Builders of small presses, machine tools and handling axes need a flanged ball screw nut to drive a guided slide. They buy the screw separately and fit the nut in their own assembly shop, often far from us. The nut must arrive filled with balls and go onto the screw without losing any. It works in dusty air. It must keep its grease in and accept more without being taken off the machine. Guides carry all side loads.

The screw is 25 x 5 mm, right hand, to ISO 3408. Its crest is 25 mm and its root 22.3 mm, and its groove takes 3.175 mm balls on a 25.5 mm pitch circle with 45° contact. Its drive journal is 20 mm in diameter and up to 70 mm long.

The slide has a through bore of 45 H7 and four M6 threads on a 60 mm circle, 30° either side of the horizontal centreline. The customer's grease nipples are M6 x 1.

We are a turning, milling and moulding shop that makes 5,000 a year. We can grind plain diameters but not an internal helix.

| Need | Target or limit |
|---|---|
| Travel at 3 kN mean thrust | 400 km |
| Static thrust, either way | 30 kN |
| Slide speed | 180 mm/s |
| Axial play on the screw | 0.05 mm at most |
| Room around the screw, nipple excluded | 82 mm wide, 62 mm high |
| Length on the screw, seals included | 65 mm at most |
| Length as shipped | 90 mm at most |
| Mass as shipped | 600 g at most |
| Force to release it for fitting, by hand | 50 N at most |
| Temperature | -10 to 70 °C |

---

**What the slide asks of the balls**

At 5 mm a turn, 400 km is 80 million turns. By the cube law for ball contacts, 3 kN then needs a dynamic rating of 3 × 80^(1/3) = 12.9 kN. The static need is 30 kN. A slide speed of 180 mm/s means 2,160 rpm, and the balls run round the nut at about 1.3 m/s.

The screw fixes ball size, pitch circle and contact angle. I am left with the number of loaded turns. I choose one circuit of 4.75 turns, which puts 119 balls on the helix. About 117 of them carry load once the ends are eased. At 30 kN that is 30,000 / (117 × sin 45°) = 363 N a ball on average. I estimate the ratings at 15 kN dynamic and 40 kN static, still to be tested.

One turn fewer saves 5 mm. The dynamic rating goes roughly with turns to the power 0.86, so it drops to 12.2 kN and the life to about 340 km, which is too short. Two turns more make the nut 68 mm long with its seals, past the 65 mm limit. A second full circuit adds at least 24 mm of barrel. That is 1,058 mm² × 24 mm × 7.85 g/cm³ = 199 g, which breaks both the length and the mass limits.

**Getting the balls back**

A return tube outside the barrel needs windows through the surface that locates in the 45 mm bore. Short liners that lift the balls over one crest at a time need similar windows. They also turn the balls sharply and leave part of every turn unloaded.

I return the balls inside the wall. At each end a ball leaves the groove along its tangent, bends at 3.8 mm radius and enters a lengthwise hole. The hole lies 12.75 mm from the axis in both directions, midway between exit and entry. This is why the circuit stops a quarter turn short of five. The two pocket floors are 24 mm apart, which just holds the 23.75 mm helix. With an 8 mm deep pocket at each end, the body is 40 mm long.

The channel is 3.4 mm, 7% over the ball. Half of it is milled in the body and half is moulded in a deflector. Steel and plastic are both eased to 3.7 mm where they meet, so no edge catches a ball. The raceway's ends are eased to the same width, and the ball has lost its load before it leaves. With 133 balls in all, the circuit keeps about 4 mm free.

The deflectors are glass-filled PA6, injection moulded, with the channel open along the pull. Each has a tongue that reaches into the screw's groove, 0.22 mm clear of it. The pocket is a keystone that narrows towards the screw, so the deflector cannot fall inwards. Turned end for end, the return falls on itself, and one moulding serves both ends.

**A groove we cannot grind**

The usual route is to carburise, quench and then grind the helix. Without the last step, a quench could leave the groove 0.03 to 0.1 mm out of round, as much as the whole play allowance. I turn the body from 31CrMoV9 bar, cut the groove in fine threading passes, nitride it and lap it. Nitriding needs no quench after cutting. The barrel is ground, and a relief 3 mm wide under the flange lets the wheel run out.

The groove is a gothic arch of 1.68 mm radius, 0.53 of the ball. The 26 mm bore clears the screw's crest by 0.5 mm a side. It also leaves high shoulders, which hold the contact patch under static load.

The barrel is 44.98 mm for the 45 H7 bore. The flange is 74 mm across, enough for a 12 mm washer on the 60 mm bolt circle. A full round flange would foul the 62 mm height, so two flats bring it to 55 mm. M6 bolts of class 10.9 at 14 N m give about 14 / (0.2 × 0.006) = 11.7 kN each. Four clamp with 47 kN, more than the 30 kN that may pull on the flange.

An M6 port in the flange's rim leads through a 2.5 mm duct into the empty groove ahead of the balls. A set screw closes it until the nipple goes in.

**Dust out, grease in**

A plain ring cannot close a helical groove, so each wiper has a thread-shaped bore. If it pressed along its full 10.4 mm, it would drag many times more than a short lip. I let it clear the screw by 0.22 mm and give it one lip 0.6 mm thick that presses by 0.07 mm. I estimate 0.05 N m dry for each lip. At 226 rad/s that is 11 W each. Whether the lip bears that at 70 °C isn't shown, so its temperature has to be worked out.

The wipers are moulded in polyurethane. A lug in a notch of the body sets each one to the helix. Acetal holders, moulded and cored from behind, squeeze the wiper's rim from 2 to 1.6 mm and cover the deflector. Each takes four M2 x 10 screws. The rear holder is 44.4 mm across, so it passes through the slide's bore. The front one is 46.2 mm and sits outside it.

**Shipping without a screw**

Something must hold the balls outward until the thread takes over. A solid bar would butt against the journal's end and leave up to 70 mm for the nut to cross unsupported. I use a sleeve, bored 20.2 mm by 79 mm deep, that slips over the journal and meets the thread. Its outside is 22.2 mm, just under the screw's root. It is turned in 6061-T6 with a 1 mm wall and a closed front end.

Screwed collars would hold the nut on the sleeve but need a tool. Two clips of 1.8 mm spring wire sit in shallow milled seats, and each pulls off sideways by its loop. They are bent in one plane, with no inside radius under 2.7 mm.

**Putting it together**

1. Wash the body, gauge the groove and choose the ball grade.
2. Grease and fill the return and the 4.75 turns, keeping the outer turns empty.
3. Push in both deflectors, then the sleeve.
4. Lay in each wiper and screw on its holder with thread locker.
5. Close the port with sealant and snap on the clips.

Balls, M2 screws and the M6 set screw are bought.

**Check against the brief**

- Screw, slide and nipple interfaces: met, with a groove for 3.175 mm balls on 25.5 mm, a 44.98 mm barrel for 45 H7, four 6.6 mm holes on 60 mm at 30° and an M6 x 1 port.
- Journal 20 x 70 mm: met, with a bore of 20.2 x 79 mm.
- Room: met, 74 mm wide of 82 and 55 mm high of 62. The clips stay inside that.
- Length on the screw: met, 40 + 2 × 9 = 58 mm of 65.
- Length as shipped: met, 81 mm of 90.
- Mass: met, about 500 g of 600, of which the body is about 57 cm³ × 7.85 = 447 g.
- Life: to be tested. The estimate is (15/3)³ = 125 million turns, or 625 km.
- Static thrust: to be tested, estimated at 40 kN.
- Speed and temperature: to be tested, above all on the deflectors and lips.
- Play: to be tested on each nut. With nominal balls and 0.01 mm clearance at each contact, it is 2 × 0.02 / sin 45° = 0.057 mm, too much. Balls 0.01 mm larger bring it to 0.028 mm, so grading is essential. The screw's own groove tolerance comes on top, and the buyer must be asked for it.
- Release force: to be tested, estimated at 10 to 40 N.
- Fitting without losing balls: to be tested, above all where the balls cross the rear clip's seat and can dip about 0.3 mm into it.
- Sealing against dust and grease loss: to be tested. Regreasing on the machine: met, through the port in the flange's rim.
- 5,000 a year: not shown. The hours for threading, lapping and filling are still to be added up.

Some weak spots stay open. The lead is only as accurate as our lathe, below that of a ground nut, and I have yet to work out how evenly the turns then share the load. The steel between return hole and groove is 2 mm thick. Outside the rear pocket it is 1.4 mm, and between the deepest corner of the front pocket and the grinding relief it is 1.1 mm. The tongue's tip is about 0.3 mm thick. The sleeve keeps only 0.4 mm of wall under the rear clip. Before release I must calculate the steel's stress at 30 kN, the tongue's fatigue and the sleeve's resistance to dents, and thicken what fails. The wipers are meant for dust, not chips, so the machine needs a cover. The nut does not lock itself, so the machine also needs a brake and end stops. The buyer has yet to confirm all three.

design.py (build123d, millimetres) builds the pieces and their assembly, and ends with product, the parts list, where each made piece names the folder of its shop programs. Its other words: bodies: what moves as one, the first standing still; joins: how the copies of a body hold; joints: a tree, each at 0 in the pose drawn; after: joints that move first; holds_by: the pair that keeps a setting, or hand, or load; loose: taken away before the rest moves; flexible: thin and springy; stops: copies that meet at the end of a range; order: each copy with the way it comes from, and how far; show: about six seconds of the product at work; stands: false if it is held, hung or bolted down; mounted: what a wall, door or bench holds; comes_out: pulls right out; part_of: the larger machine; yearly: how many are made in a year; spec: the ratings, loads, sizes and flows of such a product.

FILE: design.py
"""Flanged ball screw nut 25 x 5, right hand, with wipers, on its transport sleeve."""
from math import acos, cos, degrees, radians, sin, tan

from build123d import *


# Ball track, for an ISO 3408 screw 25 x 5
SCREW_D, LEAD = 25, 5
BALL_D, PITCH_D = 3.175, 25.5
TURNS, TURN_BALLS, BALL_PITCH = 4.75, 25, BALL_D + 0.02  # one circuit
ARCH_R, CONTACT_ANGLE, BALL_PLAY = 0.53 * BALL_D, 45, 0.01  # gothic arch; graded balls set the play
ARCH_SHIFT = ARCH_R - BALL_D / 2 - BALL_PLAY
ARCH_X = PITCH_D / 2 - ARCH_SHIFT * cos(radians(CONTACT_ANGLE))
ARCH_Z = ARCH_SHIFT * sin(radians(CONTACT_ANGLE))
SCREW_CLEAR = 0.22  # between the screw's profile and the deflectors and wipers

# Nut body: the axis is z, the origin its middle
BODY_L = 40
BARREL_D = 45 - 0.02  # ISO 286 g6, for a housing bore 45 H7
FLANGE_D, FLANGE_T, FLATS = 74, 10, 55  # a four-hole flange, larger than that of DIN 69051
PAD_D, PAD_H, PAD_EDGE, CORNER_R = 47.5, 1, 0.3, 3
BOLT_HOLE_D, BOLT_SINK_D = 6.6, 8  # ISO 273 clearance for M6
BOLT_CIRCLE, BOLT_ANGLE = 60, 30
EDGE = 0.5
BORE_D, MOUTH_D = 26, 29.4  # the groove's shoulders carry the balls' whole contact at the static rating
RECESS_D, RECESS_H, NOTCH_D = 32.5, 1.6, 4  # the recess centres a wiper, its notch clocks it to the helix
RELIEF_D, RELIEF_W, RELIEF_R = 44.2, 3, 0.6  # grinding relief
PORT_THREAD, PORT_DEPTH, PORT_CORE_D, PORT_CORE_DEPTH, DUCT_D = 6, 7, 5, 10, 2.5  # M6 grease port
PLUG_L, PLUG_KEY, PLUG_SUNK, PORT_PITCH = 5, 3, 0.3, 1  # ISO 4026 M6x5
END_Z = BODY_L / 2
RECESS_Z, NOTCH_AT = END_Z - RECESS_H, (0, -RECESS_D / 2)
FACE_Z = END_Z - PAD_H
SEAT_Z = FACE_Z - FLANGE_T
PORT_Z = FACE_Z - FLANGE_T / 2
DUCT_Z = PORT_Z + 1  # opens into the empty turn ahead of the balls

# Ball return: at each end the balls leave the helix on x, run along y on the pocket's floor (z = 0) and turn down into a hole in the wall
CHANNEL_D, BEND_R, TROUGH_START = 3.4, 3.8, 2.2
EASE_R, WHEEL_D = 1.85, 16  # steel and plastic are eased alike where they meet, the raceway's ends by a formed wheel
POCKET_R, WELL_R, DEFLECTOR_PLAY = 2.5, 2.4, 0.03
POCKET = [(6.3, POCKET_R), (15, POCKET_R), (PITCH_D / 2, 13.5)]  # centres of its corners; the last is sunk as a well
TONGUE_START, ROOF_Z, CORING_D, GATE_X = 3.8, 3.2, 2.4, 17.2
PICK_UP_Z, PICK_UP_ANGLE = 12, 90
HELIX_Z = TURNS * LEAD / 2 - PICK_UP_Z  # the helix ends a little low, as the screw's groove goes on rising beside the level channel
RETURN_AT, WHEEL_AT = (PITCH_D / 2, PITCH_D / 2), (PITCH_D / 2 + EASE_R - WHEEL_D / 2, 0, HELIX_Z)
PICK_UP = Pos(0, 0, PICK_UP_Z) * Rot(0, 0, PICK_UP_ANGLE)
ENDS = [Location(), Location((0, 0, 0), (-1, 1, 0), 180)]  # turned end for end, helix and return hole fall on themselves

# Wiper holders: z = 0 lies on the nut body
HOLDER_H, HOLDER_BORE, HOLDER_ROUND, HOLDER_CLOCK = 9, 28.2, 0.6, -14
FRONT_D, FRONT_RING_H, FRONT_BOSS_D, FRONT_CIRCLE = 46.2, 6.5, 36, 40.6
STEP_D, STEP_Z = 45, 5.5
REAR_D, REAR_RING_H = 44.4, 5.5
REAR_BOSS_D, REAR_CIRCLE = 33.4, 38
WALL, DRAFT, ROOT_R = 2, 1, 0.6
SKIRT_BORE, SKIRT_D, POST_W = 30.4, 34.8, 4.6
FIX_THREAD, FIX_HOLE_D, FIX_DEPTH, FIX_CORE_D, FIX_CORE_DEPTH = 2, 2.4, 5.8, 1.6, 7.2  # M2
SCREWS, FIX_L, HEAD_D, HEAD_H = 4, 10, 4, 1.6  # ISO 7045 M2x10, its length

# Wiper: z = 0 lies on the floor of the recess
WIPER_D, WIPER_H = HOLDER_BORE - 0.5, RECESS_H + 8.8
LIP_T, LIP_SQUEEZE = 0.6, 0.07  # only this lip touches the screw
RIM_D, RIM_T, LUG_D = RECESS_D - 0.1, 2, NOTCH_D - 0.1  # the holder squeezes the rim into the recess
SLIT_W, SLIT_ANGLE = 1, 190
SLIT_DEPTH = 2  # ends at the lip, which stays whole

# Transport sleeve: z = 0 is its open rear end
SLEEVE_D, SLEEVE_L, SLEEVE_NOSE, SLEEVE_EDGE = 22.2, 81, 13.5, 0.6
SLEEVE_BORE, SLEEVE_DEPTH, SLEEVE_LEAD_IN = 20.2, 79, 0.4  # slips over a screw end 20
CLIP_GROOVE_W, CLIP_GROOVE_DEPTH, CLIP_CUTTER_D = 1.9, 0.6, 10  # square seats under the clips, which run out at their legs

# Wire clip: radii are on the wire's centre line
WIRE_D, LOOP_R, LOOP_AT, NECK_R, FLARE_R = 1.8, 6, 15.3, 10, 3.6
GRIP_END = 111  # the mouth is a little wide, so that the wire passes the sleeve at 0.6 of yield
FLARE, LEG_L = 39, 9.5
PINCH, CLIP_PULL = 0.1, 55
GRIP_R = (SLEEVE_D + WIRE_D) / 2 - CLIP_GROOVE_DEPTH - PINCH
FRONT_CLIP_GAP, FRONT_CLIP_ANGLE, REAR_CLIP_GAP, REAR_CLIP_ANGLE = 1.8, 12, 7.5, 7
FRONT_CLIP_Z, REAR_CLIP_Z = (HOLDER_H + gap + WIRE_D / 2 for gap in (FRONT_CLIP_GAP, REAR_CLIP_GAP))
FRONT_GROOVE_Z = SLEEVE_L - SLEEVE_NOSE + FRONT_CLIP_Z
REAR_GROOVE_Z = SLEEVE_L - SLEEVE_NOSE - BODY_L - REAR_CLIP_Z


def polar(r, angle):
    return r * cos(radians(angle)), r * sin(radians(angle))


def corner(a, b, c):
    """The angle between the sides a and b of a triangle."""
    return degrees(acos((a * a + b * b - c * c) / (2 * a * b)))


GRIP_START = corner(LOOP_AT, GRIP_R + NECK_R, LOOP_R + NECK_R)
NECK = corner(GRIP_R + NECK_R, LOOP_R + NECK_R, LOOP_AT)
CLIP_BENDS = [(LOOP_R, GRIP_START + NECK), (NECK_R, -NECK), (GRIP_R, GRIP_END - GRIP_START), (FLARE_R, -FLARE)]
BOLTS = [polar(BOLT_CIRCLE / 2, side + a) for side in (0, 180) for a in (-BOLT_ANGLE, BOLT_ANGLE)]
FRONT_SCREWS = [polar(FRONT_CIRCLE / 2, HOLDER_CLOCK + a) for a in range(0, 360, 360 // SCREWS)]
REAR_SCREWS = [polar(REAR_CIRCLE / 2, HOLDER_CLOCK + a) for a in range(0, 360, 360 // SCREWS)]
CLIP_SEATS = [(FRONT_GROOVE_Z, FRONT_CLIP_ANGLE), (REAR_GROOVE_Z, REAR_CLIP_ANGLE)]


def one_turn(section):
    """A section, drawn as (radius, z), swept through one lead from the pick-up."""
    path = Edge.make_helix(LEAD, LEAD, PITCH_D / 2)
    return Solid.sweep(Plane.XZ * section.face(), path, is_frenet=True).translate((0, 0, HELIX_Z))


def screw_rib(clear):
    """One turn of a rib that lies in the screw's groove, clear of it by so much."""
    with BuildSketch() as section:
        with Locations((PITCH_D / 2, 0)):
            Circle(BALL_D / 2 + BALL_PLAY - clear)
        split(bisect_by=Plane.YZ.offset(BORE_D / 2 - 0.1), keep=Keep.BOTTOM)
    return one_turn(section)


def return_path(start=0):
    """The balls' centre line, from the pick-up to the middle of the return hole."""
    x, y = RETURN_AT
    with BuildLine(mode=Mode.PRIVATE) as path:
        FilletPolyline((x, start, 0), (x, y, 0), (x, y, -PICK_UP_Z), radius=BEND_R)
    return path.wire()


def pocket_plan(play=0):
    """A keystone: its walls keep the deflector from falling onto the screw."""
    with BuildSketch(mode=Mode.PRIVATE) as plan:
        Polygon(*POCKET, align=None)
        offset(amount=POCKET_R - play)
    return plan.sketch


def return_seat():
    """What is milled and drilled at one end: the deflector's pocket and well, the inner half of the channel, and the hole."""
    with BuildPart() as seat:
        extrude(pocket_plan(), amount=END_Z)
        with BuildSketch(), Locations(POCKET[-1]):
            Circle(WELL_R)
        extrude(amount=-BEND_R)
        with BuildSketch(Plane.XZ.offset(-TROUGH_START)), Locations((PITCH_D / 2, 0)):
            Circle(CHANNEL_D / 2)
            Rectangle(CHANNEL_D, CHANNEL_D / 2, align=(Align.CENTER, Align.MIN))
        sweep(path=return_path(TROUGH_START))
        split(bisect_by=Plane.XY.offset(-BEND_R))
        with Locations((PITCH_D / 2, TROUGH_START)):
            Sphere(CHANNEL_D / 2, rotation=(90, 0, 90))
        with Locations((*RETURN_AT, -BEND_R)):
            Sphere(EASE_R)
            Cylinder(CHANNEL_D / 2, PICK_UP_Z, align=(Align.CENTER, Align.CENTER, Align.MAX))
    return seat.part


def make_nut_body():
    with BuildSketch() as arch:
        with Locations((ARCH_X, ARCH_Z)):
            Circle(ARCH_R)
        with Locations((ARCH_X, -ARCH_Z)):
            Circle(ARCH_R, mode=Mode.INTERSECT)
        split(bisect_by=Plane.YZ.offset(PITCH_D / 2))
    groove, seat = one_turn(arch), return_seat()
    with BuildPart() as body:
        with BuildSketch(Plane.XY.offset(SEAT_Z)) as flange:
            Circle(FLANGE_D / 2)
            Rectangle(2 * FLANGE_D, FLATS, mode=Mode.INTERSECT)
            fillet(flange.edges().filter_by(Axis.X).vertices(), CORNER_R)
        extrude(amount=FLANGE_T)
        chamfer(body.edges().filter_by(Plane.XY), EDGE)
        with BuildSketch(Plane.XZ) as turned:  # barrel, relief and pad
            Polygon((0, -END_Z), (BARREL_D / 2 - EDGE, -END_Z), (BARREL_D / 2, EDGE - END_Z),
                    (BARREL_D / 2, SEAT_Z - RELIEF_W), (RELIEF_D / 2, SEAT_Z - RELIEF_W / 2), (RELIEF_D / 2, SEAT_Z),
                    (PAD_D / 2, SEAT_Z), (PAD_D / 2, END_Z - PAD_EDGE), (PAD_D / 2 - PAD_EDGE, END_Z), (0, END_Z), align=None)
            fillet(turned.vertices().sort_by_distance((RELIEF_D / 2, SEAT_Z))[0], RELIEF_R)
        revolve()
        for end, screws in zip(ENDS, (FRONT_SCREWS, REAR_SCREWS)):
            with Locations(end * Pos(0, 0, RECESS_Z)):
                CounterSinkHole(BORE_D / 2, MOUTH_D / 2, BODY_L, 90)
            with Locations(end * Pos(0, 0, END_Z)):
                Hole(RECESS_D / 2, RECESS_H)
                with Locations(NOTCH_AT):
                    Hole(NOTCH_D / 2, RECESS_H)
                with Locations(*screws):
                    CounterBoreHole(FIX_CORE_D / 2, FIX_THREAD / 2, FIX_DEPTH, FIX_CORE_DEPTH)
        for side in (Plane.XY.offset(FACE_Z), -Plane.XY.offset(SEAT_Z)):
            with Locations(side), Locations(*BOLTS):
                CounterSinkHole(BOLT_HOLE_D / 2, BOLT_SINK_D / 2, FLANGE_T, 90)
        for turn in range(1 - BODY_L // LEAD, 2):
            with Locations(PICK_UP * Pos(0, 0, turn * LEAD)):
                add(groove, mode=Mode.SUBTRACT)
        with Locations(*[end * PICK_UP for end in ENDS]):
            with Locations(WHEEL_AT):  # lead-in
                Torus(WHEEL_D / 2 - EASE_R, EASE_R, rotation=(0, 0, 180), mode=Mode.SUBTRACT)
            add(seat, mode=Mode.SUBTRACT)
        with Locations(Plane((FLANGE_D / 2, 0, PORT_Z), z_dir=(1, 0, 0))):
            CounterBoreHole(PORT_CORE_D / 2, PORT_THREAD / 2, PORT_DEPTH, PORT_CORE_DEPTH)
        with Locations(Plane((FLANGE_D / 2, 0, DUCT_Z), z_dir=(1, 0, 0))):
            Hole(DUCT_D / 2, FLANGE_D / 2)
    return body.part


def make_end_deflector():
    """The outer half of the channel, with a tongue that reaches into the screw's groove and lifts the balls out."""
    plan, rib = pocket_plan(DEFLECTOR_PLAY), screw_rib(SCREW_CLEAR)
    with BuildPart() as tongue:
        extrude(plan, amount=LEAD / 2, both=True)
        split(bisect_by=Plane.ZX.offset(TONGUE_START))
        split(bisect_by=Plane.YZ.offset((PITCH_D - CHANNEL_D) / 2 - DEFLECTOR_PLAY), keep=Keep.BOTTOM)
        add(rib, mode=Mode.INTERSECT)
    with BuildPart() as deflector:
        with BuildSketch():
            add(plan)
            split(bisect_by=Plane.YZ.offset(GATE_X), keep=Keep.BOTTOM)  # a flat keeps the gate's scar off the pocket's wall
        extrude(amount=END_Z - PICK_UP_Z, taper=DRAFT / 2)
        for at, d, z in (((0, 0), SCREW_D + 2 * SCREW_CLEAR, 0), ((0, 0), MOUTH_D, ROOF_Z),
                         ((0, 0), RECESS_D, RECESS_Z - PICK_UP_Z), (POCKET[-1], CORING_D, WALL)):
            with BuildSketch(Plane.XY.offset(z)), Locations(at):
                Circle(d / 2)
            extrude(amount=END_Z, taper=-DRAFT, mode=Mode.SUBTRACT)
        with BuildSketch(), Locations(POCKET[-1]):  # the elbow stands in the well
            Circle(WELL_R - DEFLECTOR_PLAY)
            split(bisect_by=Plane.ZX.offset(RETURN_AT[1]))
        extrude(amount=DEFLECTOR_PLAY - BEND_R, taper=DRAFT / 2)
        add(tongue.part)
        with BuildSketch(Plane.XZ), Locations((PITCH_D / 2, 0)):
            Circle(CHANNEL_D / 2)
        sweep(path=return_path(), mode=Mode.SUBTRACT)
        with Locations(Plane((PITCH_D / 2, 0, HELIX_Z), z_dir=(0, 1, 0))):  # both mouths are flush with the steel
            Cone(EASE_R, BALL_D / 2, TONGUE_START, align=(Align.CENTER, Align.CENTER, Align.MIN), mode=Mode.SUBTRACT)
        with Locations((*RETURN_AT, -BEND_R)):
            Sphere(EASE_R, mode=Mode.SUBTRACT)
    return deflector.part


def holder(outer_d, ring_h, boss_d, circle):
    """A stepped ring, cored from behind; its skirt clamps the wiper's rim and holds the deflector in its pocket."""
    lean, lip_z = tan(radians(DRAFT)), HOLDER_H - WALL
    with BuildPart() as coring:
        with BuildSketch(Plane.XZ) as pocket:
            with Locations(((SKIRT_D + outer_d) / 4 - WALL / 2, 0)):
                Trapezoid((outer_d - SKIRT_D) / 2 - WALL, ring_h - WALL, 90 - DRAFT, align=(Align.CENTER, Align.MIN))
            fillet(pocket.vertices().group_by(Axis.Y)[-1], ROOT_R)
        revolve()
        with BuildSketch(), PolarLocations(circle / 2, SCREWS, HOLDER_CLOCK):
            Rectangle(2 * POST_W, POST_W)
        extrude(amount=ring_h, taper=-DRAFT, mode=Mode.SUBTRACT)
    with BuildPart() as ring:
        with BuildSketch(Plane.XZ) as section:
            Polygon((SKIRT_BORE / 2, 0), (outer_d / 2, 0), (outer_d / 2 - ring_h * lean, ring_h), (boss_d / 2, ring_h),
                    (boss_d / 2 - (HOLDER_H - ring_h) * lean, HOLDER_H), (HOLDER_BORE / 2, HOLDER_H),
                    (HOLDER_BORE / 2 + WALL * lean, lip_z), (SKIRT_BORE / 2 - lip_z * lean, lip_z), align=None)
            for d, z, radius in ((outer_d, ring_h, HOLDER_ROUND), (boss_d, HOLDER_H, HOLDER_ROUND),
                                 (boss_d, ring_h, ROOT_R / 2), (SKIRT_BORE, lip_z, ROOT_R)):
                fillet(section.vertices().sort_by_distance((d / 2, z))[0], radius)
        revolve()
        add(coring.part, mode=Mode.SUBTRACT)
        with BuildSketch(), PolarLocations(circle / 2, SCREWS, HOLDER_CLOCK):
            Circle(FIX_HOLE_D / 2 + ring_h * lean / 2)
        extrude(amount=ring_h, taper=DRAFT / 2, mode=Mode.SUBTRACT)
    return ring.part


def make_front_holder():
    ring = holder(FRONT_D, FRONT_RING_H, FRONT_BOSS_D, FRONT_CIRCLE)
    with BuildPart() as stepped:
        add(ring)
        with BuildSketch(Plane.XZ), Locations((STEP_D / 2, STEP_Z)):
            Rectangle(WALL, WALL, align=Align.MIN)
        revolve(mode=Mode.SUBTRACT)
    return stepped.part


def make_rear_holder():
    return holder(REAR_D, REAR_RING_H, REAR_BOSS_D, REAR_CIRCLE)


def threaded_ring(clear, low, high):
    """A length of the wiper whose bore continues the nut's helix, clear of the screw by so much."""
    rib = screw_rib(clear)
    with BuildPart() as ring:
        Cylinder(WIPER_D / 2, BODY_L)
        Hole(SCREW_D / 2 + clear)
        for turn in range(4):
            with Locations(PICK_UP * Pos(0, 0, turn * LEAD - RECESS_Z)):
                add(rib)
        split(bisect_by=Plane.XY.offset(low))
        split(bisect_by=Plane.XY.offset(high), keep=Keep.BOTTOM)
    return ring.part


def make_wiper():
    lip_z = WIPER_H - SLIT_DEPTH
    collar, lip = threaded_ring(SCREW_CLEAR, 0, WIPER_H), threaded_ring(-LIP_SQUEEZE, lip_z - LIP_T, lip_z)
    with BuildPart() as wiper:
        add([collar, lip])
        with BuildSketch():  # rim
            Circle(RIM_D / 2)
            Circle(BORE_D / 2, mode=Mode.SUBTRACT)
        extrude(amount=RIM_T)
        with BuildSketch(), Locations(NOTCH_AT):  # lug
            Circle(LUG_D / 2)
        extrude(amount=RECESS_H)
        with BuildSketch(Plane.XY.offset(WIPER_H)), PolarLocations(PITCH_D / 2, 1, SLIT_ANGLE):
            Rectangle(LEAD, SLIT_W)
        extrude(amount=-SLIT_DEPTH, mode=Mode.SUBTRACT)
    return wiper.part


def make_transport_sleeve():
    with BuildSketch() as seat:
        with BuildLine(mode=Mode.PRIVATE):
            path = CenterArc((0, 0), (SLEEVE_D + CLIP_CUTTER_D) / 2 - CLIP_GROOVE_DEPTH, -GRIP_END, 2 * GRIP_END)
        SlotArc(path, CLIP_CUTTER_D)
    with BuildPart() as sleeve:
        with BuildSketch():
            Circle(SLEEVE_D / 2)
        extrude(amount=SLEEVE_L)
        chamfer(sleeve.edges().sort_by(Axis.Z)[-1], SLEEVE_EDGE)
        chamfer(sleeve.edges().sort_by(Axis.Z)[0], SLEEVE_LEAD_IN)
        with Locations(-Plane.XY):
            Hole(SLEEVE_BORE / 2, SLEEVE_DEPTH)
        for z, angle in CLIP_SEATS:
            with BuildSketch(Plane.XY.offset(z)):
                add(seat.sketch, rotation=angle)
            extrude(amount=CLIP_GROOVE_W / 2, both=True, mode=Mode.SUBTRACT)
    return sleeve.part


def make_wire_clip():
    with BuildPart() as clip:
        with BuildLine():
            at, heading = (LOOP_AT + LOOP_R, 0), (0, 1)
            for radius, angle in CLIP_BENDS:
                bend = JernArc(at, heading, radius, angle)
                at, heading = bend @ 1, bend % 1
            leg = Line(at, at + heading * LEG_L)
            mirror(about=Plane.XZ)
        with BuildSketch(Plane(leg @ 1, z_dir=heading)):
            Circle(WIRE_D / 2)
        sweep()
    return clip.part


def make_holder_screw():
    with BuildPart() as screw:
        with BuildSketch():
            Circle(HEAD_D / 2)
        extrude(amount=HEAD_H)
        fillet(screw.edges().sort_by(Axis.Z)[-1], 0.7 * HEAD_H)
        with BuildSketch():
            Circle(FIX_THREAD / 2)
        extrude(amount=-FIX_L)
        for across in (Plane.XZ, Plane.YZ):  # cross recess
            with BuildSketch(across):
                Polygon((0, HEAD_H / 8), (HEAD_D / 4, HEAD_H), (-HEAD_D / 4, HEAD_H), align=None)
            extrude(amount=HEAD_D / 16, both=True, mode=Mode.SUBTRACT)
    return screw.part


def make_port_plug():
    with BuildPart() as plug:
        with BuildSketch():
            Circle(PORT_THREAD / 2)
        extrude(amount=-PLUG_L)
        chamfer(plug.edges().sort_by(Axis.Z)[0], PORT_THREAD / 10)
        with BuildSketch():
            RegularPolygon(PLUG_KEY / 2, 6, major_radius=False)
        extrude(amount=-0.4 * PLUG_L, mode=Mode.SUBTRACT)
    return plug.part


# The lower flat of the flange is at floor level, the front towards +x
NUT = Pos(0, 0, FLATS / 2) * Plane.YZ.location
FRONT, REAR = (NUT * end * Pos(0, 0, END_Z) for end in ENDS)
PLUG = NUT * Pos(FLANGE_D / 2 - PLUG_SUNK, 0, PORT_Z) * Rot(0, 90, 0)
FRONT_CLIP = FRONT * Pos(0, 0, FRONT_CLIP_Z) * Rot(0, 0, FRONT_CLIP_ANGLE)
REAR_CLIP = NUT * Pos(0, 0, -END_Z - REAR_CLIP_Z) * Rot(0, 0, REAR_CLIP_ANGLE)

# The balls: a row along the helix, from its middle both ways, and a chain through each half of the return
HALF_ROW = int(TURNS * TURN_BALLS / 2)
ROW = [Vector(*polar(PITCH_D / 2, PICK_UP_ANGLE + 360 * (k / TURN_BALLS - TURNS / 2)), LEAD * k / TURN_BALLS)
       for k in range(-HALF_ROW, HALF_ROW + 1)]
CHAIN = [Vector(*RETURN_AT, BALL_PITCH / 2 - PICK_UP_Z)]
for spot in return_path().positions([1 - k / 4000 for k in range(4000)]):
    if (spot - CHAIN[-1]).length >= BALL_PITCH:
        CHAIN.append(spot)

if __name__ == "__main__":
    ball, deflector, wiper = Sphere(BALL_D / 2), make_end_deflector(), make_wiper()
    clip, screw = make_wire_clip(), make_holder_screw()
    assembly = Compound(children=[
        NUT * make_nut_body(),  # Nut body-1
        *[NUT * end * PICK_UP * deflector for end in ENDS],  # End deflector
        *[NUT * Pos(at) * ball for at in ROW],  # Ball
        *[NUT * end * PICK_UP * Pos(at) * ball for at in CHAIN for end in ENDS],  # Ball
        FRONT * Pos(0, 0, SLEEVE_NOSE - SLEEVE_L) * make_transport_sleeve(),  # Transport sleeve-1
        *[end * Pos(0, 0, -RECESS_H) * wiper for end in (FRONT, REAR)],  # Wiper
        FRONT * make_front_holder(),  # Front holder-1
        REAR * make_rear_holder(),  # Rear holder-1
        *[FRONT * Pos(*at, FRONT_RING_H) * screw for at in FRONT_SCREWS],  # Holder screw
        *[REAR * Pos(*at, REAR_RING_H) * screw for at in REAR_SCREWS],  # Holder screw
        PLUG * make_port_plug(),  # Port plug-1
        FRONT_CLIP * clip,  # Wire clip-1
        REAR_CLIP * clip,  # Wire clip-2
    ])


def load_balls(k):
    """One ball for each turn goes down the bore, then out into the greased groove."""
    return {"put": [f"Ball-{n + 1}" for n in range(k, len(ROW), TURN_BALLS)], "path": [[0, -ROW[k].X / 2, -ROW[k].Y / 2], [BODY_L, 0, 0]]}


TAIL = SLEEVE_L - SLEEVE_NOSE - BODY_L - HOLDER_H  # how far the sleeve stands out behind
PLUG_OUT = 360 * PORT_CORE_DEPTH / PORT_PITCH
product = {
    "name": "Flanged ball screw nut 25 x 5 on its transport sleeve",
    "yearly": 5000,
    "part_of": "ball screw feed axis",
    "stands": False,
    "pieces": {
        "Nut body": {"folder": "nut_body", "material": "nitriding steel 31CrMoV9", "finish": "steel"},  # the raceway is nitrided and lapped, not carburised and ground
        "End deflector": {"folder": "end_deflector", "material": "PA6-GF30", "finish": "beige plastic"},
        "Front holder": {"folder": "front_holder", "material": "acetal (POM)", "finish": "black plastic"},
        "Rear holder": {"folder": "rear_holder", "material": "acetal (POM)", "finish": "black plastic"},
        "Wiper": {"folder": "wiper", "material": "rubber PU", "finish": "#55522c rubber"},
        "Transport sleeve": {"folder": "transport_sleeve", "material": "aluminium 6061-T6", "finish": "aluminium"},
        "Wire clip": {"folder": "wire_clip", "material": "spring steel", "finish": "blackened steel", "flexible": True},
        "Ball": {"bought": f"BALL {BALL_D}"},
        "Holder screw": {"bought": f"ISO7045 M{FIX_THREAD}x{FIX_L}", "finish": "stainless steel"},
        "Port plug": {"bought": f"ISO4026 M{PORT_THREAD}x{PLUG_L}"},  # on thread sealant; a grease nipple takes its place in use
    },
    "mounted": ["Nut body-1"],
    "bodies": {"nut": ["Nut body-1"], "sleeve": ["Transport sleeve-1", "Wire clip-1"], "rear clip": ["Wire clip-2"], "plug": ["Port plug-1"]},
    "joins": [
        ["Wire clip-1", "Transport sleeve-1", "clamp"],  # sprung into its groove; it pulls off like the rear one
        *[[f"Holder screw-{n + 1}", "Nut body-1", "glue"] for n in range(2 * SCREWS)],  # low-strength thread locker
    ],
    "joints": [
        {"name": "run", "type": "turn-slide", "on": "nut", "moves": "sleeve", "at": list(NUT.position), "axis": [1, 0, 0],
         "range": [-FRONT_CLIP_GAP, SLEEVE_L], "after": {"unclip": CLIP_PULL}, "comes_out": True,
         "holds_by": ["Wiper-1", "Transport sleeve-1"]},
        {"name": "unclip", "type": "slide", "on": "sleeve", "moves": "rear clip", "at": list(REAR_CLIP.position),
         "axis": [0, *polar(1, REAR_CLIP_ANGLE)], "range": [0, CLIP_PULL], "loose": True, "holds_by": ["Wire clip-2", "Transport sleeve-1"]},
        {"name": "unplug", "type": "screw", "on": "nut", "moves": "plug", "at": list(PLUG.position), "axis": [0, 1, 0],
         "pitch": PORT_PITCH, "range": [0, PLUG_OUT], "comes_out": True},
    ],
    "stops": [{"joint": "run.slide", "at": -FRONT_CLIP_GAP, "between": ["Wire clip-1", "Front holder-1"]}],  # the rear clip stops the other way while it is on
    "order": [
        {"put": ["Nut body-1"]},
        *[{"put": [f"Ball-{len(ROW) + n + 1}"], "from": [(-1) ** n, 0, 0], "travel": BODY_L} for n in range(2 * len(CHAIN))],
        *[load_balls(k) for k in range(TURN_BALLS)],
        {"put": ["End deflector-1"], "from": [1, 0, 0], "travel": 20},
        {"put": ["End deflector-2"], "from": [-1, 0, 0], "travel": 20},
        {"put": ["Transport sleeve-1"], "from": [-1, 0, 0], "travel": SLEEVE_L},
        {"put": ["Wiper-1"], "from": [1, 0, 0], "travel": 20},
        {"put": ["Front holder-1"], "from": [1, 0, 0], "travel": 20},
        {"put": [f"Holder screw-{n}" for n in (1, 2, 3, 4)], "from": [1, 0, 0], "travel": 20},
        {"put": ["Wiper-2"], "from": [-1, 0, 0], "travel": 35},
        {"put": ["Rear holder-1"], "from": [-1, 0, 0], "travel": 35},
        {"put": [f"Holder screw-{n}" for n in (5, 6, 7, 8)], "from": [-1, 0, 0], "travel": 35},
        {"put": ["Port plug-1"], "from": [0, 1, 0], "travel": PORT_CORE_DEPTH},
        {"put": ["Wire clip-1"], "from": [0, *polar(1, FRONT_CLIP_ANGLE)], "travel": CLIP_PULL},
        {"put": ["Wire clip-2"], "from": [0, *polar(1, REAR_CLIP_ANGLE)], "travel": CLIP_PULL},
    ],
    "show": [
        {"move": {"run.slide": LEAD, "run.turn": 360}, "seconds": 2},
        {"move": {"unclip": CLIP_PULL}, "seconds": 1},
        {"move": {"run.slide": TAIL}, "seconds": 1},
        {"move": {"run.slide": 0}, "seconds": 1},
        {"move": {"unclip": 0}, "seconds": 1},
    ],
    "spec": {
        "size": [SLEEVE_L, FLANGE_D, FLATS],
        "grams": 500,
        # the product departs from the standard ball nut 25 and needs its own housing: bore 45 H7, four M6 of class 10.9 on 60
        "mates": [["Nut body-1", "ball nut 25", [SEAT_Z, 0, FLATS / 2], [-1, 0, 0]], ["Nut body-1", f"ball screw {SCREW_D} x {LEAD}"],
                  ["Nut body-1", f"housing bore {BARREL_D:.0f} H7"], ["Nut body-1", f"PCD {BOLT_CIRCLE}"], ["Nut body-1", f"M{PORT_THREAD}"]],
        "loads": [{"on": "Nut body-1", "newtons": 40000, "way": [1, 0, 0], "at": list(NUT.position)}],  # static rating by ISO 3408-5
        "flows": [{"of": "grease", "in": [PORT_Z, FLANGE_D / 2 - 1, FLATS / 2], "out": [DUCT_Z, SCREW_D / 2, FLATS / 2],
                   "open": {"unplug": PLUG_OUT}, "bore": 2}],
    },
}
